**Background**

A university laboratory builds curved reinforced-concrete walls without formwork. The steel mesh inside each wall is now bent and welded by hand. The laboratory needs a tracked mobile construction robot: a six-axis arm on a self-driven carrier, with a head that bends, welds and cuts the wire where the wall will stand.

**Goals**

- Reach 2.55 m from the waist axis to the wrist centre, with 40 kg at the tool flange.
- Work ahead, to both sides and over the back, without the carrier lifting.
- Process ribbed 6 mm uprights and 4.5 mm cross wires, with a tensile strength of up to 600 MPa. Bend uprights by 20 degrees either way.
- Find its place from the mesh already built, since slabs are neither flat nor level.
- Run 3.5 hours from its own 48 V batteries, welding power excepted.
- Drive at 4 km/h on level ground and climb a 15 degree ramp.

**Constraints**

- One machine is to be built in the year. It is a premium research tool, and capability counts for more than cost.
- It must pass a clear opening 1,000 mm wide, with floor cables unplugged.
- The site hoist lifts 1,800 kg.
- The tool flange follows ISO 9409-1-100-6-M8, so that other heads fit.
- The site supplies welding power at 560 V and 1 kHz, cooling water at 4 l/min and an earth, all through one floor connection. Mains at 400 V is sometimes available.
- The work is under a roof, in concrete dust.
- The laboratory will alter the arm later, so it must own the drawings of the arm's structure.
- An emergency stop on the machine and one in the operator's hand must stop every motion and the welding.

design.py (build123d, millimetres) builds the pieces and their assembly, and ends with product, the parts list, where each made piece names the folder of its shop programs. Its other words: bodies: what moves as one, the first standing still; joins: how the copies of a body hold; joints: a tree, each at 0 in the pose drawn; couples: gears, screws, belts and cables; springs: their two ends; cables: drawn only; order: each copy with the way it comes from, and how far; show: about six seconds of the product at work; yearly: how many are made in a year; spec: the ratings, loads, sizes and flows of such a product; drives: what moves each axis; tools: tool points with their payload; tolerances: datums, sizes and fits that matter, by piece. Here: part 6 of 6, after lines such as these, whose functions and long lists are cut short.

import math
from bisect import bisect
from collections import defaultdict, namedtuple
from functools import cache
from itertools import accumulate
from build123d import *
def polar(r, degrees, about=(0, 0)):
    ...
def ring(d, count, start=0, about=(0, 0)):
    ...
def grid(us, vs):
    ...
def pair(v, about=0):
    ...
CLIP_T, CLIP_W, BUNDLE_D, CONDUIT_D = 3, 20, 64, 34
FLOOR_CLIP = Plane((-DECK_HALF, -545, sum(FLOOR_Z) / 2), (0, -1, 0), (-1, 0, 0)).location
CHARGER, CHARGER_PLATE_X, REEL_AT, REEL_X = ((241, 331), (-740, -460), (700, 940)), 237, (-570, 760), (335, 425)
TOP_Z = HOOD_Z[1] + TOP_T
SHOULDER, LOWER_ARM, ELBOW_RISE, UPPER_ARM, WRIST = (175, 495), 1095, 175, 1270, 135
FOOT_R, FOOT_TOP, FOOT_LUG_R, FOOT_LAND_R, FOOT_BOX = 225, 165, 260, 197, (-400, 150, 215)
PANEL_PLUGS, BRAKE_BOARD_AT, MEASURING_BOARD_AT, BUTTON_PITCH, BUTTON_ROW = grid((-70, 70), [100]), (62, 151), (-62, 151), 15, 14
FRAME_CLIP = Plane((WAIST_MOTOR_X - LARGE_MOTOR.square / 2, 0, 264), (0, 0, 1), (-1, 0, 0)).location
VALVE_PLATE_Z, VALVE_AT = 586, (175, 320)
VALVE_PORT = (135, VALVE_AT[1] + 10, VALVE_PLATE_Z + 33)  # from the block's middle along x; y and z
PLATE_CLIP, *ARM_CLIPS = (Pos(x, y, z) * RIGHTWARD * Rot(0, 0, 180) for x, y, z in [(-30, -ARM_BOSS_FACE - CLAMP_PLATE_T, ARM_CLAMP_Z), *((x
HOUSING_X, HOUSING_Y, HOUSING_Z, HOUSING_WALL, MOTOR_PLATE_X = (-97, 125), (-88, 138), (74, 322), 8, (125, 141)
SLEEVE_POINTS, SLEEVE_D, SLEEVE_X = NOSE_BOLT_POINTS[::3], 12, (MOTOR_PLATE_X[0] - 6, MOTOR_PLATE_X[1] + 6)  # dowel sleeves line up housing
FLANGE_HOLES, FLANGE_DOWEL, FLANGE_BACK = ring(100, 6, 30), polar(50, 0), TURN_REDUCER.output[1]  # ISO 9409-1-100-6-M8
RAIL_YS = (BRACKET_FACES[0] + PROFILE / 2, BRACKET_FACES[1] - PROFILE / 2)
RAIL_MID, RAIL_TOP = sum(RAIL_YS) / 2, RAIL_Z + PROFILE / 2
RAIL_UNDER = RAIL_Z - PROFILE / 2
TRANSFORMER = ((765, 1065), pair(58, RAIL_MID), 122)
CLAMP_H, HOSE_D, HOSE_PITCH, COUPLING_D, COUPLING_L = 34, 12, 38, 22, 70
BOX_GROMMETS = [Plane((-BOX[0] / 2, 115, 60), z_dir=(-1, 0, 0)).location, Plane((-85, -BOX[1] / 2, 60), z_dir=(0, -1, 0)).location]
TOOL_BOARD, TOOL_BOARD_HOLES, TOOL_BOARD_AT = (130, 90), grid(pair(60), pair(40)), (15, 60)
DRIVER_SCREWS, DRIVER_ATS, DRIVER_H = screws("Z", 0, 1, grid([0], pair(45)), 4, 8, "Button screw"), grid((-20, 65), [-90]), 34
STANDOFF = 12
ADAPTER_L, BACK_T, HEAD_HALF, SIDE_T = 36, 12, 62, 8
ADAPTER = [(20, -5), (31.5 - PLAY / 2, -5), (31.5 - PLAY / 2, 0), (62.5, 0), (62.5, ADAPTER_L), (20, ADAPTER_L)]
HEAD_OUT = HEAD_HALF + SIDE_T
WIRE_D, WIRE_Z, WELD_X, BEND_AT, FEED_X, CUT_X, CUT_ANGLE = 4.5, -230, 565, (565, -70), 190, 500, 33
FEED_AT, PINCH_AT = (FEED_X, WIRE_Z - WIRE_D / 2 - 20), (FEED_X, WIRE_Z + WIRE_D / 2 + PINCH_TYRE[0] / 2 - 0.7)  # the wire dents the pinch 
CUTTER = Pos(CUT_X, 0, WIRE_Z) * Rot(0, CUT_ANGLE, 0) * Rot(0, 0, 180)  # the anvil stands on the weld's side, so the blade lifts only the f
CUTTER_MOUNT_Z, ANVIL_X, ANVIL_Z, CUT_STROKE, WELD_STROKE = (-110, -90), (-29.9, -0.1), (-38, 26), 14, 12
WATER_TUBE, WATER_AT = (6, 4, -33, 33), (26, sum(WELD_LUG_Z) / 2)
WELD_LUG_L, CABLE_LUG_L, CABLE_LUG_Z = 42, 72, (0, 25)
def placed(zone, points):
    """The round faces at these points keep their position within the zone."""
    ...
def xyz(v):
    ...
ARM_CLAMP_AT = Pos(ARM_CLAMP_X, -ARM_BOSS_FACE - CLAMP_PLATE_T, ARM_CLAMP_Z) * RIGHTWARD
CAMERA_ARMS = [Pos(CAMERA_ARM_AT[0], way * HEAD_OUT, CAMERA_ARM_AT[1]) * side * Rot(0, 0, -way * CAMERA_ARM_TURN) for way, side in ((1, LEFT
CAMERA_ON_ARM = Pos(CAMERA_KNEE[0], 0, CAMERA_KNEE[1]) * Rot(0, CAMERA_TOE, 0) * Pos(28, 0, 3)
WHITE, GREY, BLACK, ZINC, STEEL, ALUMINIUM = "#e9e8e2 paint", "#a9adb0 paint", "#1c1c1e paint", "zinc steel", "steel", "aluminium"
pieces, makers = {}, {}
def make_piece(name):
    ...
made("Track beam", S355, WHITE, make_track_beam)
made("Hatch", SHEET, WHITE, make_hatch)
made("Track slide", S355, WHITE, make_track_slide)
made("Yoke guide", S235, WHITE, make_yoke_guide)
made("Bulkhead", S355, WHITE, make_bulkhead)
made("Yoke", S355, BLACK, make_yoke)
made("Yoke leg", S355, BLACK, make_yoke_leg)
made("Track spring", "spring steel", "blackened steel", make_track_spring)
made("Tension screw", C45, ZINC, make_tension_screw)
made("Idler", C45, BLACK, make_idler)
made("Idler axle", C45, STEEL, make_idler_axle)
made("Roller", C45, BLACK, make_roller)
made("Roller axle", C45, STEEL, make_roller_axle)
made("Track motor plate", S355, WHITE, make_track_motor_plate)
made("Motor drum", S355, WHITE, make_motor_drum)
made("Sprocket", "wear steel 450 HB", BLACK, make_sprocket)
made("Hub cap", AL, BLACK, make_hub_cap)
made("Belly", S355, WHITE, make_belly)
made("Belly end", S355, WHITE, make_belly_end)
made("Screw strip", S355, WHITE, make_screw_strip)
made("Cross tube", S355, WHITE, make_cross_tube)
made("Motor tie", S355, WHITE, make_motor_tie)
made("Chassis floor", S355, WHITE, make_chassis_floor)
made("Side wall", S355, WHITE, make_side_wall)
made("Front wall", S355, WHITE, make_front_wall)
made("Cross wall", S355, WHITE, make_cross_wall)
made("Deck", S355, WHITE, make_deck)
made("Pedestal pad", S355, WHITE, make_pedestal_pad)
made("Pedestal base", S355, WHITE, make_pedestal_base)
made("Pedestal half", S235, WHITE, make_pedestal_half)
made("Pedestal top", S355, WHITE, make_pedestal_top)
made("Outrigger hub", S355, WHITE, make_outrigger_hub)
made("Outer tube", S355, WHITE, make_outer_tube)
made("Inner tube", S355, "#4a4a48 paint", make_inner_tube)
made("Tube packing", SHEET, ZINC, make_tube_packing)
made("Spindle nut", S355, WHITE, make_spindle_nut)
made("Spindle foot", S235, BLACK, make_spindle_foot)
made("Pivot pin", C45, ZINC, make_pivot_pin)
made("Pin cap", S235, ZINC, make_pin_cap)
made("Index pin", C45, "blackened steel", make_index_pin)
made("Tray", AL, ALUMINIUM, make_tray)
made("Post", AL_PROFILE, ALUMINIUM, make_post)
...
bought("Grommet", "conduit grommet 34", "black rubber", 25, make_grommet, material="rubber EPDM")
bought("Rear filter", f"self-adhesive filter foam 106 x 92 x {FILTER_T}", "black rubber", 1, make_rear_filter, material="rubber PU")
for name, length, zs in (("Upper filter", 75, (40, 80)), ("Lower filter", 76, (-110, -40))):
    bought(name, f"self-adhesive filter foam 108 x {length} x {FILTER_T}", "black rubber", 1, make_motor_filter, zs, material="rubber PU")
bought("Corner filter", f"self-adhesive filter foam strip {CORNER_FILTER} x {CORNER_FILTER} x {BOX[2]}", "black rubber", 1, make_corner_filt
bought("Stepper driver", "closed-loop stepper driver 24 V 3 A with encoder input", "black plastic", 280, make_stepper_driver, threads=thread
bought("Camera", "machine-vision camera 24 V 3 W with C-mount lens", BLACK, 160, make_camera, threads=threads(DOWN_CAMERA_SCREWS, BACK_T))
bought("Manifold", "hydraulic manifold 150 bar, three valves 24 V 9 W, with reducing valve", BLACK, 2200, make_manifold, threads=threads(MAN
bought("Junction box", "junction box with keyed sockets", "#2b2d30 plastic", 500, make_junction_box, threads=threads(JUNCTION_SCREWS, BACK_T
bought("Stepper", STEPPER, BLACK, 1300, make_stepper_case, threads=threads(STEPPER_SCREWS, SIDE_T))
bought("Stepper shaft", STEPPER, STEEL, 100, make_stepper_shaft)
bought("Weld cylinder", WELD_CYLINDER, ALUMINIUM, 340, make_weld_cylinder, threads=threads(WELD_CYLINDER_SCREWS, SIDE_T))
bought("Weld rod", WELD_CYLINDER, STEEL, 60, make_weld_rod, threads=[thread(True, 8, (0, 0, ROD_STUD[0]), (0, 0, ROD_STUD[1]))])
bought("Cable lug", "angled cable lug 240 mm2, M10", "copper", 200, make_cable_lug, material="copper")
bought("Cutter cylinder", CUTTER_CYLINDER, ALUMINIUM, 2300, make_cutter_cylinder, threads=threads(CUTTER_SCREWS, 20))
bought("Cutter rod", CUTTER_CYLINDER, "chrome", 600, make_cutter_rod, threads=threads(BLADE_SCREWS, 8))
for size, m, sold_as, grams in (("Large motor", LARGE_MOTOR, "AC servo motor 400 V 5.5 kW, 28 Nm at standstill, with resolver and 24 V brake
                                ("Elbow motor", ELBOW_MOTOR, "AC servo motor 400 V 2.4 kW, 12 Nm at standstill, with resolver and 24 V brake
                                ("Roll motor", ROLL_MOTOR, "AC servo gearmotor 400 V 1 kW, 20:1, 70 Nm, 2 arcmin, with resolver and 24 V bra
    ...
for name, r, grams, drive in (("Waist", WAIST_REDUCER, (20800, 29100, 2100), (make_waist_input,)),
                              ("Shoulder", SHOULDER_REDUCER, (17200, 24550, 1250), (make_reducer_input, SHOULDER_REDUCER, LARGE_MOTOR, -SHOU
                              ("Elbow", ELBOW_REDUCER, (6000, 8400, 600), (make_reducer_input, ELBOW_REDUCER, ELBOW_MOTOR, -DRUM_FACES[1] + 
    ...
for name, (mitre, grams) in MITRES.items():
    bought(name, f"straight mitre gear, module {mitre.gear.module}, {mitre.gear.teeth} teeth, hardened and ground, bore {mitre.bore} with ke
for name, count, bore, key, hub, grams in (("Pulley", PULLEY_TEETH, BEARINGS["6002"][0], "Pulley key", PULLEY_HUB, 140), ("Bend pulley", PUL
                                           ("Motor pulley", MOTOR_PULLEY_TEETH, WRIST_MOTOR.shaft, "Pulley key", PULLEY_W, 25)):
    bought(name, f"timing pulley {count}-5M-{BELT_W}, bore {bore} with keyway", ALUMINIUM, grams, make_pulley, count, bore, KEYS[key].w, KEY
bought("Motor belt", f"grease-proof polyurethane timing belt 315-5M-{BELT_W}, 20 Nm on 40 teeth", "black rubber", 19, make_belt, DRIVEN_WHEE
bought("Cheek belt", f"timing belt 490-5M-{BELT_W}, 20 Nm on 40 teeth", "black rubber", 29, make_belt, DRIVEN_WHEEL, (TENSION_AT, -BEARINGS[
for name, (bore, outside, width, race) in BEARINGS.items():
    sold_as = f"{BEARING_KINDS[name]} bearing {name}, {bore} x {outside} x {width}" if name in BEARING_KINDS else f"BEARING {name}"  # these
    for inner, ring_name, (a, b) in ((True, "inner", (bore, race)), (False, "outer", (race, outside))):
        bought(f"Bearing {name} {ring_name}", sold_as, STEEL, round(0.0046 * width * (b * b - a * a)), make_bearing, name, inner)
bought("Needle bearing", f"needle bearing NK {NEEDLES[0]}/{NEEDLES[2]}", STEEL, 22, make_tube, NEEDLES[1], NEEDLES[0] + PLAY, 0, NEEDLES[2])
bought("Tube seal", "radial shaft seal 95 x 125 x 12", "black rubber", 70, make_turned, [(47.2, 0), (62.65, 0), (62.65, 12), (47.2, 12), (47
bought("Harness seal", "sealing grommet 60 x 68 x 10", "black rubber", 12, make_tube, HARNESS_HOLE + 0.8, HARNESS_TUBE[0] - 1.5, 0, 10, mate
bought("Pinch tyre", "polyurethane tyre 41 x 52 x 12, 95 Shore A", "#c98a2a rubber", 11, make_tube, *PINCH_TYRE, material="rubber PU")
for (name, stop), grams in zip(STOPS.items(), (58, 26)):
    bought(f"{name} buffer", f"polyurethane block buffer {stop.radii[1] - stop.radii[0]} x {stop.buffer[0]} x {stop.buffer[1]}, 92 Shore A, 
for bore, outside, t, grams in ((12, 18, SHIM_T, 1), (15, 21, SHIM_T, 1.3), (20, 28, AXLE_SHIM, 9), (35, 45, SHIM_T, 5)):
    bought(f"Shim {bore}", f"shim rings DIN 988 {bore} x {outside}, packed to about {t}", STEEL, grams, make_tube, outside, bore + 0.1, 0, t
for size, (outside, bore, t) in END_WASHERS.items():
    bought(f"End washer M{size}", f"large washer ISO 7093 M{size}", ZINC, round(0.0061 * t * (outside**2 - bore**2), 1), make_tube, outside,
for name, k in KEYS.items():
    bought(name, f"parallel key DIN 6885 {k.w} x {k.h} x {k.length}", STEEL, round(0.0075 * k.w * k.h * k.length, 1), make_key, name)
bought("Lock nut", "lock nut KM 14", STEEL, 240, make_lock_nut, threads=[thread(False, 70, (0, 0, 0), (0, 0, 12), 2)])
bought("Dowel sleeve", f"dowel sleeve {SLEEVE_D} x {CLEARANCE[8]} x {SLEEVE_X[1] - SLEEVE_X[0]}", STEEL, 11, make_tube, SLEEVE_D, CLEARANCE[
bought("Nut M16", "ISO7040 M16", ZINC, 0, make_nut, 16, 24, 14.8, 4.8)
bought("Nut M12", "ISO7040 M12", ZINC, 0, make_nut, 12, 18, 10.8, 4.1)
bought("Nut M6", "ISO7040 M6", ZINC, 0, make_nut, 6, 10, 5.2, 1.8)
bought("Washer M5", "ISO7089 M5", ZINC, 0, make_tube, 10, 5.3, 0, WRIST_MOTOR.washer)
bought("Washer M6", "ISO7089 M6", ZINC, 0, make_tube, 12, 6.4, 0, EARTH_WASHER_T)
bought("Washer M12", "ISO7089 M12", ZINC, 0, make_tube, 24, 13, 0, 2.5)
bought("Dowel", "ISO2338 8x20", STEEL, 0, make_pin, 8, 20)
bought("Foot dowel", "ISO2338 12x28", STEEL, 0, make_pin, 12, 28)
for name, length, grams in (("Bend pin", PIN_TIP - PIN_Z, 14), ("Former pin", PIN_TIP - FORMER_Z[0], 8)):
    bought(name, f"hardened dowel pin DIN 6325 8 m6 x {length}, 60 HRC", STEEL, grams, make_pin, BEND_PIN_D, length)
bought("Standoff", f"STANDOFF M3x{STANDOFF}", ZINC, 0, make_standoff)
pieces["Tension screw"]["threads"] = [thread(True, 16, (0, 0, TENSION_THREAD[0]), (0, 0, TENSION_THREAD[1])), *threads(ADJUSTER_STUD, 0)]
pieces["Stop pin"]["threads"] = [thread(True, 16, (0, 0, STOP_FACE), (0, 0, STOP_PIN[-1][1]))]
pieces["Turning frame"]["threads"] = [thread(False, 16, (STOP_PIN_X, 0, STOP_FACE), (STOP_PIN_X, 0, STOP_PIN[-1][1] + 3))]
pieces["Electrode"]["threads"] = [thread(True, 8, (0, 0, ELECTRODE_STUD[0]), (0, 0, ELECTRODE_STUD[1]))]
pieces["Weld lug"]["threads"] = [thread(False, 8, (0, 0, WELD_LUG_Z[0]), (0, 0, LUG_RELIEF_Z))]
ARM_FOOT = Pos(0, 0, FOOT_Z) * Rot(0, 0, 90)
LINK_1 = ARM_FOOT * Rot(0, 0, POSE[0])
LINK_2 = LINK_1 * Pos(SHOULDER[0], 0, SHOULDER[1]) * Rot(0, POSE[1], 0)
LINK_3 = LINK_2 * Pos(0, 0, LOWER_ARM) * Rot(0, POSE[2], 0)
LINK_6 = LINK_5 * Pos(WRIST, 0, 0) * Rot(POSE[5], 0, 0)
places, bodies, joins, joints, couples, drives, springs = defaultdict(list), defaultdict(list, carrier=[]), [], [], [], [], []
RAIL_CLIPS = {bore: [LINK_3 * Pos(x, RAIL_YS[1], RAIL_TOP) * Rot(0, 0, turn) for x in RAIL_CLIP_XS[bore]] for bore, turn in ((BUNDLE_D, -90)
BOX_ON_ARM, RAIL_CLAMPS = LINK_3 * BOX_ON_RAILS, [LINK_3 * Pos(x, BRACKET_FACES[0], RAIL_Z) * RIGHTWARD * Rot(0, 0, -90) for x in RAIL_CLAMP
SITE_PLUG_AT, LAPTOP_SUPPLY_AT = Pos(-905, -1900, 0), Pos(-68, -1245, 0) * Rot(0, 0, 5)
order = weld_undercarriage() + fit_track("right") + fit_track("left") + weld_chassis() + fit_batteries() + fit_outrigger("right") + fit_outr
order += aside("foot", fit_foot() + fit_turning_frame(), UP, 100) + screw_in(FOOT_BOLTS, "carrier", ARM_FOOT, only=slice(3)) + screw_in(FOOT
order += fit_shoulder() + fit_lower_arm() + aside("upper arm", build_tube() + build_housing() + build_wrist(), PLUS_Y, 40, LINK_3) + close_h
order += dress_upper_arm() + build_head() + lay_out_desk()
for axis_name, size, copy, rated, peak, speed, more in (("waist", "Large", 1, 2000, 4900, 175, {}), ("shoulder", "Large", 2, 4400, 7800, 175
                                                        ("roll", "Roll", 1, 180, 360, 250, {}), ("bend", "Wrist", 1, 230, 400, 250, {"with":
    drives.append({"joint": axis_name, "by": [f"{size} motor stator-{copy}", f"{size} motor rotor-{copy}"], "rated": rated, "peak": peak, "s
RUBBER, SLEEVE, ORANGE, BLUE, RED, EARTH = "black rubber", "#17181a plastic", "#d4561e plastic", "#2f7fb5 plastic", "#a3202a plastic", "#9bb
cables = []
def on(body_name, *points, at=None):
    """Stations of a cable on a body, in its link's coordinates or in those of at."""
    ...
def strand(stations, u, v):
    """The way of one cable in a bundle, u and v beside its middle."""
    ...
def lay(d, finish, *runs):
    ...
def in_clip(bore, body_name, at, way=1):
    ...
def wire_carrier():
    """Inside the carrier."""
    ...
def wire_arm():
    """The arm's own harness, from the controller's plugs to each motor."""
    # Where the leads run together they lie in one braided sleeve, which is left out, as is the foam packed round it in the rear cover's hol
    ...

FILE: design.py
def dress_arm():
    """The bundle from the site's plug, round the turning frame and up the outside of the arm."""
    floor = on("carrier", (0, 140, 36), (0, 170, 36), at=SITE_PLUG_AT) + on("carrier", (-905, -1590, 34), (-850, -1400, 34), (-738, -1146, 34), (-635, -935, 34), (-530, -745, 60), (-445, -615, 190))
    climb = in_clip(BUNDLE_D, "carrier", FLOOR_CLIP) + on("carrier", (-430, -578, 500), (-432, -470, 590), (-434, -330, 540), (-434, -180, 452), (-430, -10, 450), (-412, 105, 580), (-392, 125, 780), (-340, 105, 975), (-280, 42, 1125))  # the waist draws on its sag
    ring_way = on("turning frame", (-222, 110, 305)) + in_clip(BUNDLE_D, "turning frame", LINK_1 * FRAME_CLIP, -1) + on("turning frame", (-222, -115, 312), (-150, -220, 310), (-20, -285, 305), (110, -315, 335))
    up = on("lower arm", (-55, -310, -30), (-62, -303, 110)) + in_clip(BUNDLE_D, "lower arm", LINK_2 * PLATE_CLIP, -1) + on("lower arm", (-90, -292, 490))
    up += in_clip(BUNDLE_D, "lower arm", LINK_2 * ARM_CLIPS[0], -1) + on("lower arm", (-58, -280, 865))
    over = on("lower arm", (-25, -275, 975), (35, -275, 1070)) + on("arm housing", (160, -225, 5), (270, -120, 30), (335, 10, 45), (395, 110, 115), (415, 108, 215), (425, 62, 305), (462, 66, 382))
    over += in_clip(BUNDLE_D, "arm housing", RAIL_CLIPS[BUNDLE_D][0])
    xs, ys, h = TRANSFORMER
    for d, finish, u, v in ((22, RUBBER, 16, 0), (22, RUBBER, -16, 0), (9, EARTH, 0, 0), (13, ORANGE, 0, 17), (16, SLEEVE, 0, -18), (8, BLUE, 19, -19)):
        bundle = strand(floor + climb + ring_way + up + over, u, v)
        end = (LINK_3.inverse() * Pos(bundle[-1][1])).position
        lay(d, finish, bundle, on("arm housing", *[(x, end.Y - 35, end.Z - 12) for x in (xs[0] - 90, xs[0] - 70)]))
    stud = (RAIL_CLIPS[CONDUIT_D][1] * Pos(0, -8, CLIP_T + 3)).position
    lay(5, EARTH, on("arm housing", (xs[0] - 40, ys[1] - 12, 400), (xs[0] - 42, ys[1] + 8, 398), (xs[0] - 62, RAIL_YS[1] - 10, 378)), [("arm housing", stud)])
    side, under = (BOX_ON_ARM * at for at in BOX_GROMMETS)
    lay(CONDUIT_D, SLEEVE, on("carrier", (-270, -520, 780), (-290, -520, 780), (-400, -420, 790), (-385, -250, 890), (-335, -90, 1040), (-310, 20, 1180)),
        on("turning frame", (-240, 110, 372), (-272, -10, 388), (-255, -120, 370), (-160, -235, 360), (-20, -315, 355), (85, -345, 400)),
        on("lower arm", (-10, -345, 70), (-12, -318, 290), (-10, -290, 540)) + in_clip(CONDUIT_D, "lower arm", LINK_2 * ARM_CLIPS[1], -1) + on("lower arm", (45, -292, 860), (140, -295, 905), (250, -240, 880), (310, -140, 900)),
        on("arm housing", (305, -20, -85), (250, 80, -140), (130, 135, -185), (-10, 145, -200), (-160, 135, -170)), on("arm housing", (0, 0, 45), (0, 0, 20), (0, 0, -20), at=under))
    lay(CONDUIT_D, SLEEVE, on("arm housing", (0, 0, -20), (0, 0, 8), (0, 0, 20), at=side),
        on("arm housing", (-232, 325, 360), (-135, 295, 465), (-20, 205, 480), (130, 162, 420)), *[in_clip(CONDUIT_D, "arm housing", at, -1) for at in RAIL_CLIPS[CONDUIT_D]],
        on("arm housing", (930, 140, 435), (1120, 135, 495), (1290, 140, 530), (1385, 205, 475)),
        on("head", (112, -12, 140), (100, 0, 0), (100, 0, -80)))
    mains = on("carrier", (200, -992, 510), (180, -1015, 510), (125, -1030, 510), (-60, -1022, 510), (-205, -1022, 512), (-278, -950, 520), (-295, -810, 600), (-350, -700, 660))
    lay(20, RUBBER, mains, on("carrier", (-440, -672, 590), (-490, -715, 330), (-555, -850, 40), (-610, -1000, 11), (-700, -1180, 11), (-810, -1420, 11), (-866, -1600, 14)), on("carrier", (36, 170, 18), (36, 140, 18), at=SITE_PLUG_AT))
    lay(4, RED, on("carrier", (-270, -620, 780), (-285, -620, 780), (-420, -560, 690), (-660, -300, 130), (-790, -130, 12), (-890, -130, 3), (-1145, -130, 3), (-1300, 170, 3), (-1215, 210, 3), (-1200, 0, 3), (-955, -300, 3), (-930, -450, 3), (-820, -605, 3), (-700, -630, 3),
                   (-820, -690, 3), (-885, -800, 3), (-790, -850, 3), (-760, -730, 8), (-880, -740, 8), (-850, -960, 3), (-830, -1150, 3), (-935, -1500, 3)), on("carrier", (-38, 170, 15), (-38, 140, 15), at=SITE_PLUG_AT))
    lay(6, RUBBER, on("carrier", (REEL_X[1], REEL_AT[0], REEL_AT[1] - 56), (REEL_X[1] + 20, REEL_AT[0], REEL_AT[1] - 56), (505, -530, 560), (495, -530, 200), (455, -700, 25), (425, -900, 4), (290, -1040, 4), (130, -1190, 4)),
        on("carrier", (105, 0, 14), (75, 0, 15), at=LAPTOP_SUPPLY_AT))
    lay(4, RUBBER, on("carrier", (-75, 0, 15), (-100, 0, 14), at=LAPTOP_SUPPLY_AT),
        on("carrier", (-280, -1290, 5), (-420, -1265, 30), (-420, -1210, 160), (-385, -1190, 500), (-375, -1170, 950), (-330, -1150, TOP_Z + 14), (-304, -1150, TOP_Z + 10)))
    lay(3, RUBBER, on("carrier", (219, -1122, TOP_Z + 6), (222, -1110, TOP_Z + 6), (170, -1050, TOP_Z + 4), (95, -1075, TOP_Z + 8), (72, -1075, TOP_Z + 10)))
    lay(7, RUBBER, on("carrier", (-230, -754, TOP_Z + 20), (-250, -759, TOP_Z + 18), (-305, -690, TOP_Z + 10), (-292, -570, TOP_Z + 22), (-285, -530, TOP_Z - 20), (-283, -530, 905), (-255, -530, 870), (-240, -530, 870)))


def lay_hoses():
    (x, y), (reach, port, z) = VALVE_AT, VALVE_PORT
    for u in pair(16):
        lay(16, RUBBER, on("carrier", (122 + u, -455, 600), (122 + u, -440, 600), (60, -345 + u, 610), (-150, -320 + u, 640), (-285, -205, 668 + u), (-305 + u, -10, 660), (-312 + u, 170, 830), (-300 + u, 225, 1130)),
            on("turning frame", (-60 + u, 400, 430), (30 + u, 460, 580), (x - 35 + u, 440, z + 5), (x - 20 + u, y + 70, z), (x - 20 + u, y + 48, z)))
    lay(6, RUBBER, on("carrier", (-270, -520, 680), (-290, -520, 680), (-325, -470, 690), (-345, -320, 660), (-348, -130, 630), (-345, 70, 600), (-338, 225, 760), (-305, 258, 1130)),
        on("turning frame", (-60, 400, 465), (30, 460, 615), (x - 45, 440, z + 58), (x - 22, y + 85, z + 56), (x - 22, y + 62, z + 56)))
    starts = (on("turning frame", (x + reach, port, z), (x + reach + 40, port, z), (x + reach + 90, port, z), (x + reach + 130, port, z), (570, 325, 575), (700, 290, 505), (640, 215, 455), (450, 190, 470), (290, 200, 385), (80, 215, 355), (-120, 215, 420)),
              on("turning frame", (x - reach, port, z), (x - reach - 35, port, z), (-110, 300, 560), (-180, 220, 460)))
    coils = ([(95, -110, 396), (9, -70, 454), (-84, -75, 458), (-130, -110, 416), (-84, -130, 372), (34, -130, 345)], [(150, -105, 370), (160, -45, 440), (115, -30, 512), (40, -30, 552), (-68, -40, 560), (-132, -65, 505), (-136, -120, 415), (-89, -140, 335), (-10, -140, 300), (84, -130, 312)])
    for k, u in enumerate(pair(HOSE_PITCH / 2)):
        through = lambda body_name, at, far=40: on(body_name, *[(u, y, CLAMP_H / 2) for y in (-far, 25 - far, far - 25, far)], at=at)
        lay(HOSE_D, RUBBER, starts[k], on("turning frame", (-250, 100, 420 + u / 2), (-270, -40, 420 + u / 2), (-200, -190, 410 + u / 2), (-60, -265, 400 + u / 2)), on("lower arm", (-152 + u, -280, 50)), through("lower arm", LINK_2 * ARM_CLAMP_AT, 115),
            on("lower arm", (-155 + u / 2, -285, 570), (-125 + u / 2, -315, 740), (-40, -340, 860 + u / 2), (80, -340, 850 + u / 2), (200, -310, 800 + u), (300 + u, -290, 830)),
            on("arm housing", (372 + u, -270, -90), (360 + u, -240, 20), (290 + u / 2, -190, 140), (196, -150 + u / 2, 269), *coils[k], (200, -118, 348 - u / 2), (360, -110, 335 - u / 2), (540, -110, 318 - u / 2)),
            through("arm housing", RAIL_CLAMPS[0]), through("arm housing", RAIL_CLAMPS[1]), on("arm housing", (1060, -160, 315 - u), (1150 - u, -200, 180), (1215 - u, -155, 20)),
            on("head", (-215, -50 + u / 2, -340), (-140, u / 2, -395), (-20, u / 2, -372), (ADAPTER_L + BACK_T, u / 2, -370)))
        for ends in (pair(COUPLING_L / 2, y) for y in pair(18 + COUPLING_L / 2)):  # the couplings crimped on the hose, each side of the clamp
            lay(COUPLING_D, STEEL, on("lower arm", *[(u, y, CLAMP_H / 2) for y in ends], at=LINK_2 * ARM_CLAMP_AT))
    lay(COUPLING_D, STEEL, on("turning frame", (x + reach, port, z), (x + reach + COUPLING_L, port, z)))


def wire_boards():
    """From the panel's plugs to the boards in the foot, and from the conduits to the board and the drivers in the elbow box."""
    back, board = FOOT_BOX[0], FOOT_BOX[0] - 3 + STANDOFF + 1.6
    for ((y, z), (v, w), rise), u in grid(zip(PANEL_PLUGS, (MEASURING_BOARD_AT, BRAKE_BOARD_AT), (14, 0)), pair(30)):
        lay(4, RUBBER, on("carrier", (back + 17, y + u, z + 8), (back + 38, y + u, z + 8), (back + 64, (y + v) / 2 + u, (z + w) / 2 + 11), (back + 42, v + u, w + 14), (board + rise, v + u, w + 14), at=ARM_FOOT))
    in_box = lambda *points: on("arm housing", *points, at=BOX_ON_ARM)
    on_board = lambda x, y: [(TOOL_BOARD_AT[0] + x, TOOL_BOARD_AT[1] + y, STANDOFF + z) for z in (6, 24)]
    on_driver = lambda k, x, y: [(DRIVER_ATS[k][0] + x, DRIVER_ATS[k][1] + y, z) for z in (DRIVER_H, DRIVER_H + 12)]
    (sx, sy, sz), (ux, uy, uz) = (at.position for at in BOX_GROMMETS)
    supplies = ((on_board(-52, -26), (-62, -10, 62)), (on_board(-30, -36), (-42, -18, 70)), (on_driver(0, -20, 0), (-58, -112, 68)), (on_driver(1, -20, -40), (0, -128, 76)))
    for (start, over), (u, v) in zip((*supplies, (on_board(20, -36), (-25, -22, 80))), ring(18, 5, 180)):  # the last is the weld's trigger
        lay(4, RUBBER, in_box(*start, over, (ux + u, uy + 35, uz + v), (ux + u, uy + 20, uz + v)))
    for finish, v in ((BLUE, 2.5), (EARTH, -2.5)):  # the cameras' Ethernet and the head's earth, from conduit to conduit
        lay(4, finish, in_box((sx + 20, sy, sz + v), (sx + 35, sy, sz + v), (ux - 15, sy - 50, 60 + 4 * v), (ux, uy + 60, uz + v), (ux, uy + 20, uz + v)))
    for k in range(len(DRIVER_ATS)):
        start, end = on_board(52, 13 - 10 * k), on_driver(k, 20, 45)
        lay(4, RED, in_box(*start, ((start[0][0] + end[0][0]) / 2, 12, 84 - 12 * k), *end[::-1]))
    for k, start in enumerate((on_board(15, -36), on_driver(0, -20, 45), on_driver(1, -20, 45))):
        u, v = polar(9, 120 * k)
        lay(5, RUBBER, in_box(*start, (start[0][0] - 22, start[0][1] + 30, 92 + 10 * k), (sx + 60, sy + u, sz + v + 6), (sx + 35, sy + u, sz + v), (sx + 20, sy + u, sz + v)))


def wire_head():
    xs, ys, h = TRANSFORMER
    sweeps = {1: [(1172, 88, 384), (1188, 185, 362), (1110, 268, 295)], -1: [(1200, 25, 415), (1340, 140, 330)]}
    sags = {1: [(115, 250, -60), (100, 245, -250), (200, 220, -375), (335, 218, -335), (425, 225, -210)], -1: [(135, -195, -10), (140, -270, -150), (225, -290, -280), (345, -262, -285), (425, -238, -205)]}  # the wrist draws on them
    for way, sweep in sweeps.items():
        y, z, lug = RAIL_MID + 26 * way, RAIL_UNDER + h / 2, WIRE_Z + CABLE_LUG_L
        rod, water = "left electrode" if way > 0 else "right electrode", (way * (HEAD_OUT - WATER_AT[1]), WIRE_Z + WATER_AT[0])
        run = on("arm housing", (xs[1] + 22, y, z), (xs[1] + 32, y, z), *sweep) + on("head", *sags[way][:-1])
        lay(28, RUBBER, run, on("head", sags[way][-1], (WELD_X - 35, way * 180, lug)), on(rod, (WELD_X, way * 85, lug), (WELD_X, way * (HEAD_OUT - CABLE_LUG_Z[0]), lug), at=LINK_6))
        ends = ([(380, way * 170, -215), (435, way * 105, -160), (485, way * 42, -180)], [(460, way * 245, -240), (580, way * 180, -200), (632, way * 100, -200), (640, way * 52, -204)])
        for end, (u, v), x in zip(ends, ((0, -19 * way), (0, 19 * way)), WATER_TUBE[2:]):  # cooling water, there and back
            lay(8, RUBBER, strand(run, u, v), on("head", *end), on(rod, (WELD_X + 1.5 * x, water[0], water[1] + 2 * (x < 0)), (WELD_X + x, *water), at=LINK_6))
        lay(8, STEEL, on("head", (ADAPTER_L + BACK_T, way * 12, -340), (15, way * 12, -342), (-22, way * 45, -375), (10, way * 84, -368), (220, way * 82, -295), (480, way * 90, -236), (WELD_X - 25, way * 92, WIRE_Z)))
        camera = LINK_6 * CAMERA_ARMS[way < 0] * CAMERA_ON_ARM
        lay(5, RUBBER, on("head", (158, way * 30, -150), (175, way * 30, -150), (215, way * 50, -145), (260, way * 85, -165), (330, way * 110, -300), (410, way * 135, -385), (475, way * 160, -395)), on("head", (-45, 0, 15), (-21, 0, 15), at=camera))
    lay(7, RUBBER, on("head", (158, 10, -100), (175, 10, -100), (225, 45, -95), (255, 110, -90), (400, 190, -70), (520, 225, -70), (BEND_AT[0], HEAD_OUT + 125, BEND_AT[1]), (BEND_AT[0], HEAD_OUT + 104, BEND_AT[1])))
    lay(7, RUBBER, on("head", (158, -10, -120), (175, -10, -120), (220, -45, -120), (240, -130, -130), (215, -225, -190), (FEED_X, -HEAD_OUT - 130, FEED_AT[1]), (FEED_X, -HEAD_OUT - 104, FEED_AT[1])))
    lay(4, EARTH, on("head", (70, 0, -160), (70, 0, -170), (58, 18, -190), (ADAPTER_L + BACK_T, 40, -205)))
    lay(6, RUBBER, on("head", (110, 30, -160), (110, 30, -185), (140, 25, -260), (ADAPTER_L + BACK_T + 105, 20, -297)))
    lay(5, RUBBER, on("head", (85, -35, -160), (85, -35, -185), (90, -54, -270), (90, -55, -385), (125, -40, -440), (105, -12, -452), (77, -8, -452)))
    valves, cutter = ADAPTER_L + BACK_T + 150, LINK_6 * CUTTER
    lay(10, RUBBER, on("head", (valves, -20, -405), (valves + 5, -20, -405), (240, -40, -465), (188, -50, -570), (180, -14, -662)), on("head", (0, 0, -460), (0, 0, -400), at=cutter))
    lay(10, RUBBER, on("head", (valves, 20, -360), (valves + 8, 20, -360), (252, 45, -418), (255, 52, -500), (322, 50, -615), (430, 25, -580)), on("head", (-110, 0, -260), (-55, 0, -215), (-31, 0, -215), at=cutter))
    lay(WIRE_D, STEEL, on("head", (-420, 0, WIRE_Z), (CUT_X - 2, 0, WIRE_Z)))


wire_carrier()
wire_arm()
dress_arm()
lay_hoses()
wire_boards()
wire_head()


def copies(name):
    piece = make_piece(name)
    return [at * piece for at in places[name]]


if __name__ == "__main__":
    assembly = Compound(children=[
        *copies("Track beam"),  # Track beam
        *copies("Hatch"),  # Hatch
        *copies("Track slide"),  # Track slide
        *copies("Yoke guide"),  # Yoke guide
        *copies("Bulkhead"),  # Bulkhead
        *copies("Yoke"),  # Yoke
        *copies("Yoke leg"),  # Yoke leg
        *copies("Track spring"),  # Track spring
        *copies("Tension screw"),  # Tension screw
        *copies("Idler"),  # Idler
        *copies("Idler axle"),  # Idler axle
        *copies("Roller"),  # Roller
        *copies("Roller axle"),  # Roller axle
        *copies("Track motor plate"),  # Track motor plate
        *copies("Motor drum"),  # Motor drum
        *copies("Sprocket"),  # Sprocket
        *copies("Hub cap"),  # Hub cap
        *copies("Belly"),  # Belly
        *copies("Belly end"),  # Belly end
        *copies("Screw strip"),  # Screw strip
        *copies("Cross tube"),  # Cross tube
        *copies("Motor tie"),  # Motor tie
        *copies("Chassis floor"),  # Chassis floor
        *copies("Side wall"),  # Side wall
        *copies("Front wall"),  # Front wall
        *copies("Cross wall"),  # Cross wall
        *copies("Deck"),  # Deck
        *copies("Pedestal pad"),  # Pedestal pad
        *copies("Pedestal base"),  # Pedestal base
        *copies("Pedestal half"),  # Pedestal half
        *copies("Pedestal top"),  # Pedestal top
        *copies("Outrigger hub"),  # Outrigger hub
        *copies("Outer tube"),  # Outer tube
        *copies("Inner tube"),  # Inner tube
        *copies("Tube packing"),  # Tube packing
        *copies("Spindle nut"),  # Spindle nut
        *copies("Spindle foot"),  # Spindle foot
        *copies("Pivot pin"),  # Pivot pin
        *copies("Pin cap"),  # Pin cap
        *copies("Index pin"),  # Index pin
        *copies("Tray"),  # Tray
        *copies("Post"),  # Post
        *copies("Hood"),  # Hood
        *copies("Hood top"),  # Hood top
        *copies("Lid"),  # Lid
        *copies("Rack rail"),  # Rack rail
        *copies("Rack bar"),  # Rack bar
        *copies("Battery cover"),  # Battery cover
        *copies("Charger bracket"),  # Charger bracket
        *copies("Arm foot"),  # Arm foot
        *copies("Connector panel"),  # Connector panel
        *copies("Brake board"),  # Brake board
        *copies("Turning frame"),  # Turning frame
        *copies("Stop pin"),  # Stop pin
        *copies("Stop dog"),  # Stop dog
        *copies("Dog bush"),  # Dog bush
        *copies("Harness tube"),  # Harness tube
        *copies("Harness flange"),  # Harness flange
        *copies("Centre gear"),  # Centre gear
        *copies("Waist pinion"),  # Waist pinion
        *copies("Valve bracket"),  # Valve bracket
        *copies("Lower arm"),  # Lower arm
        *copies("Clamp plate"),  # Clamp plate
        *copies("Shoulder cover"),  # Shoulder cover
        *copies("Elbow cover"),  # Elbow cover
        *copies("Arm housing"),  # Arm housing
        *copies("Rear cover"),  # Rear cover
        *copies("Motor cover"),  # Motor cover
        *copies("Motor plate"),  # Motor plate
        *copies("Gear nose"),  # Gear nose
        *copies("Wrist pinion"),  # Wrist pinion
        *copies("Roll wheel"),  # Roll wheel
        *copies("Tube journal"),  # Tube journal
        *copies("Arm tube"),  # Arm tube
        *copies("Tube flange"),  # Tube flange
        *copies("Bend shaft"),  # Bend shaft
        *copies("Turn shaft"),  # Turn shaft
        *copies("Wrist fork"),  # Wrist fork
        *copies("Wrist cover"),  # Wrist cover
        *copies("Bevel carrier"),  # Bevel carrier
        *copies("Large cross shaft"),  # Large cross shaft
        *copies("Small cross shaft"),  # Small cross shaft
        *copies("Tension bush"),  # Tension bush
        *copies("Trunnion"),  # Trunnion
        *copies("Tilt housing"),  # Tilt housing
        *copies("Tool flange"),  # Tool flange
        *copies("Right bracket"),  # Right bracket
        *copies("Left bracket"),  # Left bracket
        *copies("Rail"),  # Rail
        *copies("Transformer shelf"),  # Transformer shelf
        *copies("Box bracket"),  # Box bracket
        *copies("Elbow box"),  # Elbow box
        *copies("Box lid"),  # Box lid
        *copies("Box post"),  # Box post
        *copies("Tool board"),  # Tool board
        *copies("Adapter"),  # Adapter
        *copies("Back plate"),  # Back plate
        *copies("Left plate"),  # Left plate
        *copies("Right plate"),  # Right plate
        *copies("Spacer"),  # Spacer
        *copies("Pinch axle"),  # Pinch axle
        *copies("Guide bar"),  # Guide bar
        *copies("Inlet tube"),  # Inlet tube
        *copies("Outlet tube"),  # Outlet tube
        *copies("Feed roll"),  # Feed roll
        *copies("Bend head"),  # Bend head
        *copies("Bend housing"),  # Bend housing
        *copies("Former"),  # Former
        *copies("Cutter mount"),  # Cutter mount
        *copies("Anvil"),  # Anvil
        *copies("Blade"),  # Blade
        *copies("Blade guide"),  # Blade guide
        *copies("Insulator"),  # Insulator
        *copies("Electrode"),  # Electrode
        *copies("Weld lug"),  # Weld lug
        *copies("Water tube"),  # Water tube
        *copies("Camera arm"),  # Camera arm
        *copies("Blinder"),  # Blinder
        *copies("Elbow stop"),  # Elbow stop
        *copies("Track"),  # Track
        *copies("Track motor"),  # Track motor
        *copies("Track motor shaft"),  # Track motor shaft
        *copies("Track adjuster"),  # Track adjuster
        *copies("Adjuster ram"),  # Adjuster ram
        *copies("Spindle"),  # Spindle
        *copies("Battery"),  # Battery
        *copies("Inverter"),  # Inverter
        *copies("Computer"),  # Computer
        *copies("Arm controller"),  # Arm controller
        *copies("Power panel"),  # Power panel
        *copies("Hydraulic unit"),  # Hydraulic unit
        *copies("Oil tank"),  # Oil tank
        *copies("Oil cooler"),  # Oil cooler
        *copies("Stop button"),  # Stop button
        *copies("Charger"),  # Charger
        *copies("Mains plug"),  # Mains plug
        *copies("Site plug"),  # Site plug
        *copies("Cable reel"),  # Cable reel
        *copies("Fan"),  # Fan
        *copies("Fan filter"),  # Fan filter
        *copies("Laptop"),  # Laptop
        *copies("Laptop supply"),  # Laptop supply
        *copies("Mouse pad"),  # Mouse pad
        *copies("Mouse"),  # Mouse
        *copies("Pendant"),  # Pendant
        *copies("Inertial unit"),  # Inertial unit
        *copies("Panel plug"),  # Panel plug
        *copies("Measuring board"),  # Measuring board
        *copies("Valve block"),  # Valve block
        *copies("Transformer"),  # Transformer
        *copies("Hose clamp"),  # Hose clamp
        *copies("Clip 64"),  # Clip 64
        *copies("Clip 34"),  # Clip 34
        *copies("Grommet"),  # Grommet
        *copies("Rear filter"),  # Rear filter
        *copies("Upper filter"),  # Upper filter
        *copies("Lower filter"),  # Lower filter
        *copies("Corner filter"),  # Corner filter
        *copies("Stepper driver"),  # Stepper driver
        *copies("Camera"),  # Camera
        *copies("Manifold"),  # Manifold
        *copies("Junction box"),  # Junction box
        *copies("Stepper"),  # Stepper
        *copies("Stepper shaft"),  # Stepper shaft
        *copies("Weld cylinder"),  # Weld cylinder
        *copies("Weld rod"),  # Weld rod
        *copies("Cable lug"),  # Cable lug
        *copies("Cutter cylinder"),  # Cutter cylinder
        *copies("Cutter rod"),  # Cutter rod
        *copies("Large motor case"),  # Large motor case
        *copies("Large motor stator"),  # Large motor stator
        *copies("Large motor brake"),  # Large motor brake
        *copies("Large motor resolver"),  # Large motor resolver
        *copies("Large motor rotor"),  # Large motor rotor
        *copies("Elbow motor case"),  # Elbow motor case
        *copies("Elbow motor stator"),  # Elbow motor stator
        *copies("Elbow motor brake"),  # Elbow motor brake
        *copies("Elbow motor resolver"),  # Elbow motor resolver
        *copies("Elbow motor rotor"),  # Elbow motor rotor
        *copies("Roll motor case"),  # Roll motor case
        *copies("Roll motor stator"),  # Roll motor stator
        *copies("Roll motor brake"),  # Roll motor brake
        *copies("Roll motor resolver"),  # Roll motor resolver
        *copies("Roll motor rotor"),  # Roll motor rotor
        *copies("Wrist motor case"),  # Wrist motor case
        *copies("Wrist motor stator"),  # Wrist motor stator
        *copies("Wrist motor brake"),  # Wrist motor brake
        *copies("Wrist motor resolver"),  # Wrist motor resolver
        *copies("Wrist motor rotor"),  # Wrist motor rotor
        *copies("Waist reducer case"),  # Waist reducer case
        *copies("Waist reducer output"),  # Waist reducer output
        *copies("Waist reducer input"),  # Waist reducer input
        *copies("Shoulder reducer case"),  # Shoulder reducer case
        *copies("Shoulder reducer output"),  # Shoulder reducer output
        *copies("Shoulder reducer input"),  # Shoulder reducer input
        *copies("Elbow reducer case"),  # Elbow reducer case
        *copies("Elbow reducer output"),  # Elbow reducer output
        *copies("Elbow reducer input"),  # Elbow reducer input
        *copies("Bend reducer case"),  # Bend reducer case
        *copies("Bend reducer output"),  # Bend reducer output
        *copies("Bend reducer input"),  # Bend reducer input
        *copies("Turn reducer case"),  # Turn reducer case
        *copies("Turn reducer output"),  # Turn reducer output
        *copies("Turn reducer input"),  # Turn reducer input
        *copies("Large bevel pinion"),  # Large bevel pinion
        *copies("Large bevel wheel"),  # Large bevel wheel
        *copies("Small bevel pinion"),  # Small bevel pinion
        *copies("Small bevel wheel"),  # Small bevel wheel
        *copies("Pulley"),  # Pulley
        *copies("Bend pulley"),  # Bend pulley
        *copies("Motor pulley"),  # Motor pulley
        *copies("Motor belt"),  # Motor belt
        *copies("Cheek belt"),  # Cheek belt
        *copies("Bearing 6001 inner"),  # Bearing 6001 inner
        *copies("Bearing 6001 outer"),  # Bearing 6001 outer
        *copies("Bearing 6002 inner"),  # Bearing 6002 inner
        *copies("Bearing 6002 outer"),  # Bearing 6002 outer
        *copies("Bearing 6004 inner"),  # Bearing 6004 inner
        *copies("Bearing 6004 outer"),  # Bearing 6004 outer
        *copies("Bearing 6204 inner"),  # Bearing 6204 inner
        *copies("Bearing 6204 outer"),  # Bearing 6204 outer
        *copies("Bearing 6007 inner"),  # Bearing 6007 inner
        *copies("Bearing 6007 outer"),  # Bearing 6007 outer
        *copies("Bearing 6807 inner"),  # Bearing 6807 inner
        *copies("Bearing 6807 outer"),  # Bearing 6807 outer
        *copies("Bearing 6811 inner"),  # Bearing 6811 inner
        *copies("Bearing 6811 outer"),  # Bearing 6811 outer
        *copies("Bearing 6814 inner"),  # Bearing 6814 inner
        *copies("Bearing 6814 outer"),  # Bearing 6814 outer
        *copies("Bearing 7014 inner"),  # Bearing 7014 inner
        *copies("Bearing 7014 outer"),  # Bearing 7014 outer
        *copies("Bearing 7016 inner"),  # Bearing 7016 inner
        *copies("Bearing 7016 outer"),  # Bearing 7016 outer
        *copies("Needle bearing"),  # Needle bearing
        *copies("Tube seal"),  # Tube seal
        *copies("Harness seal"),  # Harness seal
        *copies("Pinch tyre"),  # Pinch tyre
        *copies("Shoulder buffer"),  # Shoulder buffer
        *copies("Elbow buffer"),  # Elbow buffer
        *copies("Shim 12"),  # Shim 12
        *copies("Shim 15"),  # Shim 15
        *copies("Shim 20"),  # Shim 20
        *copies("Shim 35"),  # Shim 35
        *copies("End washer M6"),  # End washer M6
        *copies("End washer M8"),  # End washer M8
        *copies("Key"),  # Key
        *copies("Pulley key"),  # Pulley key
        *copies("Small key"),  # Small key
        *copies("Roll key"),  # Roll key
        *copies("Lock nut"),  # Lock nut
        *copies("Dowel sleeve"),  # Dowel sleeve
        *copies("Nut M16"),  # Nut M16
        *copies("Nut M12"),  # Nut M12
        *copies("Nut M6"),  # Nut M6
        *copies("Washer M5"),  # Washer M5
        *copies("Washer M6"),  # Washer M6
        *copies("Washer M12"),  # Washer M12
        *copies("Dowel"),  # Dowel
        *copies("Foot dowel"),  # Foot dowel
        *copies("Bend pin"),  # Bend pin
        *copies("Former pin"),  # Former pin
        *copies("Standoff"),  # Standoff
        *copies("Flat screw M10x30"),  # Flat screw M10x30
        *copies("Bolt M12x30"),  # Bolt M12x30
        *copies("Button screw M6x8"),  # Button screw M6x8
        *copies("Screw M6x30"),  # Screw M6x30
        *copies("Screw M12x30"),  # Screw M12x30
        *copies("Screw M10x30"),  # Screw M10x30
        *copies("Screw M12x80"),  # Screw M12x80
        *copies("Screw M8x16"),  # Screw M8x16
        *copies("Button screw M6x12"),  # Button screw M6x12
        *copies("Bolt M12x80"),  # Bolt M12x80
        *copies("Bolt M12x20"),  # Bolt M12x20
        *copies("Screw M4x10"),  # Screw M4x10
        *copies("Screw M6x16"),  # Screw M6x16
        *copies("Screw M16x40"),  # Screw M16x40
        *copies("Button screw M8x20"),  # Button screw M8x20
        *copies("Screw M6x10"),  # Screw M6x10
        *copies("Button screw M4x16"),  # Button screw M4x16
        *copies("Button screw M6x30"),  # Button screw M6x30
        *copies("Screw M6x70"),  # Screw M6x70
        *copies("Screw M12x40"),  # Screw M12x40
        *copies("Screw M3x8"),  # Screw M3x8
        *copies("Screw M12x130"),  # Screw M12x130
        *copies("Screw M5x12"),  # Screw M5x12
        *copies("Bolt M16x65"),  # Bolt M16x65
        *copies("Screw M10x35"),  # Screw M10x35
        *copies("Screw M10x45"),  # Screw M10x45
        *copies("Screw M5x60"),  # Screw M5x60
        *copies("Screw M16x55"),  # Screw M16x55
        *copies("Button screw M5x12"),  # Button screw M5x12
        *copies("Screw M8x20"),  # Screw M8x20
        *copies("Screw M6x40"),  # Screw M6x40
        *copies("Screw M5x20"),  # Screw M5x20
        *copies("Set screw M8x35"),  # Set screw M8x35
        *copies("Screw M8x60"),  # Screw M8x60
        *copies("Screw M8x35"),  # Screw M8x35
        *copies("Flat screw M8x45"),  # Flat screw M8x45
        *copies("Screw M8x25"),  # Screw M8x25
        *copies("Screw M5x16"),  # Screw M5x16
        *copies("Screw M8x30"),  # Screw M8x30
        *copies("Flat screw M5x16"),  # Flat screw M5x16
        *copies("Button screw M5x20"),  # Button screw M5x20
        *copies("Screw M10x60"),  # Screw M10x60
        *copies("Screw M5x45"),  # Screw M5x45
        *copies("Button screw M6x40"),  # Button screw M6x40
        *copies("Screw M4x12"),  # Screw M4x12
        *copies("Screw M10x40"),  # Screw M10x40
        *copies("Button screw M6x35"),  # Button screw M6x35
        *copies("Screw M6x60"),  # Screw M6x60
        *copies("Button screw M8x35"),  # Button screw M8x35
        *copies("Button screw M4x8"),  # Button screw M4x8
        *copies("Screw M3x16"),  # Screw M3x16
        *copies("Screw M4x16"),  # Screw M4x16
        *copies("Set screw M5x8"),  # Set screw M5x8
        *copies("Screw M10x20"),  # Screw M10x20
        *copies("Screw M4x30"),  # Screw M4x30
        *copies("Screw M3x6"),  # Screw M3x6
        *copies("Screw M6x20"),  # Screw M6x20
    ])

ARM_AXES, ELECTRODES = ("waist", "shoulder", "elbow", "roll", "bend", "turn"), ("left electrode", "right electrode")
NODES = [(38, 21, 42, 55, -37, -82), (38, 14, 39, 50, -44, -75)]
show = []
for k, node in enumerate(NODES):
    show += [{"move": {**dict(zip(ARM_AXES, node)), "wire feed": 300 * (k + 1), "wire bend": 0}, "seconds": 1.7}, {"move": dict.fromkeys(ELECTRODES, 8), "seconds": 0.2}, {"move": {"wire bend": (20, -20)[k]}, "seconds": 0.2},
             {"move": {"cut": CUT_STROKE}, "seconds": 0.3}, {"move": dict.fromkeys((*ELECTRODES, "cut"), 0), "seconds": 0.3}]
show += [{"move": dict.fromkeys((*ARM_AXES, "wire bend"), 0), "seconds": 1.2}]

product = {
    "name": "Tracked construction robot with mesh-welding head",
    "yearly": 1,

    "pieces": pieces,
    "bodies": bodies,
    "joins": joins,
    "joints": joints,
    "couples": couples,
    "springs": springs,
    "drives": drives,
    "tools": [{"on": "Tool flange-1", "at": xyz(LINK_6.position), "payload_kg": 40}],
    # Supply rails
    #   48 V, 300 A with arm and pump at their ratings, 400 A at most: four packs of 40 Ah (each with its BMS and a 100 A fuse) -> two leads a pack -> power panel (isolator, main contactor)
    #   -> inverter (160 A at the controller's 7 kW) and pump set (135 A; its speed control starts it softly). The charger feeds the panel.
    #   400 V three-phase, 17 A, 35 A for 5 s: the inverter, or the site's mains by the site plug's floor lead -> power panel (isolator, fuses, residual-current breaker, and a changeover
    #   that takes one source at a time) -> arm controller. From the mains the panel also feeds the charger by the red plug, and the reel and the laptop with 230 V.
    #   24 V, 20 A: the panel's converter -> computer, four fans, inertial unit, valves; through the two conduits to the elbow box and the head.
    #   Welding, 560 V and 80 A for 0.1 s in 5 s: the site's welding inverter, with its own fuses and fault-current monitor -> site plug -> two primary leads up the arm -> transformer
    #   (9 V, 5 kA; 700 A rms) -> a lead of 240 mm2 to each electrode's lug.
    #   Earth: green-yellow leads from the panel to the tray and the deck; 16 mm2 in the middle of the bundle from the site plug to the transformer, whose case and one pole of whose
    #   secondary it earths, and on to the rails; a lead through both conduits to the elbow box and the head's back plate; a core in each motor lead.
    #   Oil, 19 l/min at 150 bar or 73 at 35: tank in the pedestal -> pump set -> two hoses a track motor (their spring brakes lift on pressure); two hoses to the valve block -> two hoses
    #   up the arm -> manifold -> two hoses to the cutter, and at 100 bar a steel pipe to each weld cylinder. The return passes the cooler behind the fans.
    #   The tank's level switch has a lead to the pump set, and stops it when the oil is low.
    #   Water, 4 l/min: site plug -> blue line up the arm -> transformer -> two hoses to the tube in each weld lug; back by the bundle's black hose.
    # Loads
    #   Axes 1 to 6: a drive of the arm controller (40 A peak on 1 and 2, 20 A on 3, 10 A on 4 to 6) -> panel plugs -> one orange hybrid lead a motor (2.5, 1.5 and 0.75 mm2), with its phases,
    #   earth, 24 V brake pair and resolver pairs. The resolvers end on the measuring board; the brakes pass the brake board, whose six buttons lift them by hand.
    #   Tracks: the pump set's proportional valves; each motor's speed sensor has a lead beside its hoses, and reports with the valves' control lead through the panel to the computer.
    #   Wire bend and feed: a stepper driver each in the elbow box -> upper conduit -> junction box -> motor lead, which has the encoder's pairs. Valves: the tool board's drivers, by the same way.
    #   Weld trigger: tool board -> lower conduit -> controller's terminals -> red floor lead -> site plug. The transformer's thermostat blocks the welder by the bundle's orange lead.
    #   Cameras: a lead each to the junction box, then Ethernet through both conduits and the elbow box to the computer.
    #   Stop: the buttons on the panel and the pendant, and the inertial unit if the carrier lifts by 2 degrees, open the safety relay, which stops the pump, cuts the stepper drivers' 24 V and
    #   blocks welding at once, and has the controller ramp the axes down together, with at most 1.7 kNm on the carrier. After 1 s its delayed contacts drop the main contactor and the drives,
    #   and set the brakes.
    # Limits in the controller: on this carrier axes 1 to 3 keep under 45 degrees a second, and work only with both outriggers down. With the head on, roll and turn keep within 90 degrees
    # of the pose as drawn, which their leads allow, and the head's tail is kept 50 clear of the forearm.
    "tolerances": {
        "Arm housing": placed(0.03, [(SLEEVE_X[0] + 3, *p) for p in SLEEVE_POINTS]),
        "Motor plate": placed(0.03, [(MOTOR_PLATE_X[0] + 3, *p) for p in SLEEVE_POINTS]),
        "Gear nose": placed(0.03, [(SLEEVE_X[1] - 3, *p) for p in SLEEVE_POINTS]),
        "Tool flange": placed(0.025, [(*FLANGE_DOWEL, WRIST - 3), (0, 0, WRIST - 3)]),
        "Adapter": placed(0.025, [(*FLANGE_DOWEL, 3), (0, ADAPTER[1][0], -2)]),
        "together": [["Adapter", "Back plate"]],
    },
    "cables": cables,
    "order": order,
    "show": show,
    "spec": {"grams": 1400000, "volts": 48, "run_hours": 3.5,
             "mates": [["Tool flange-1", "PCD 100"]]},
}
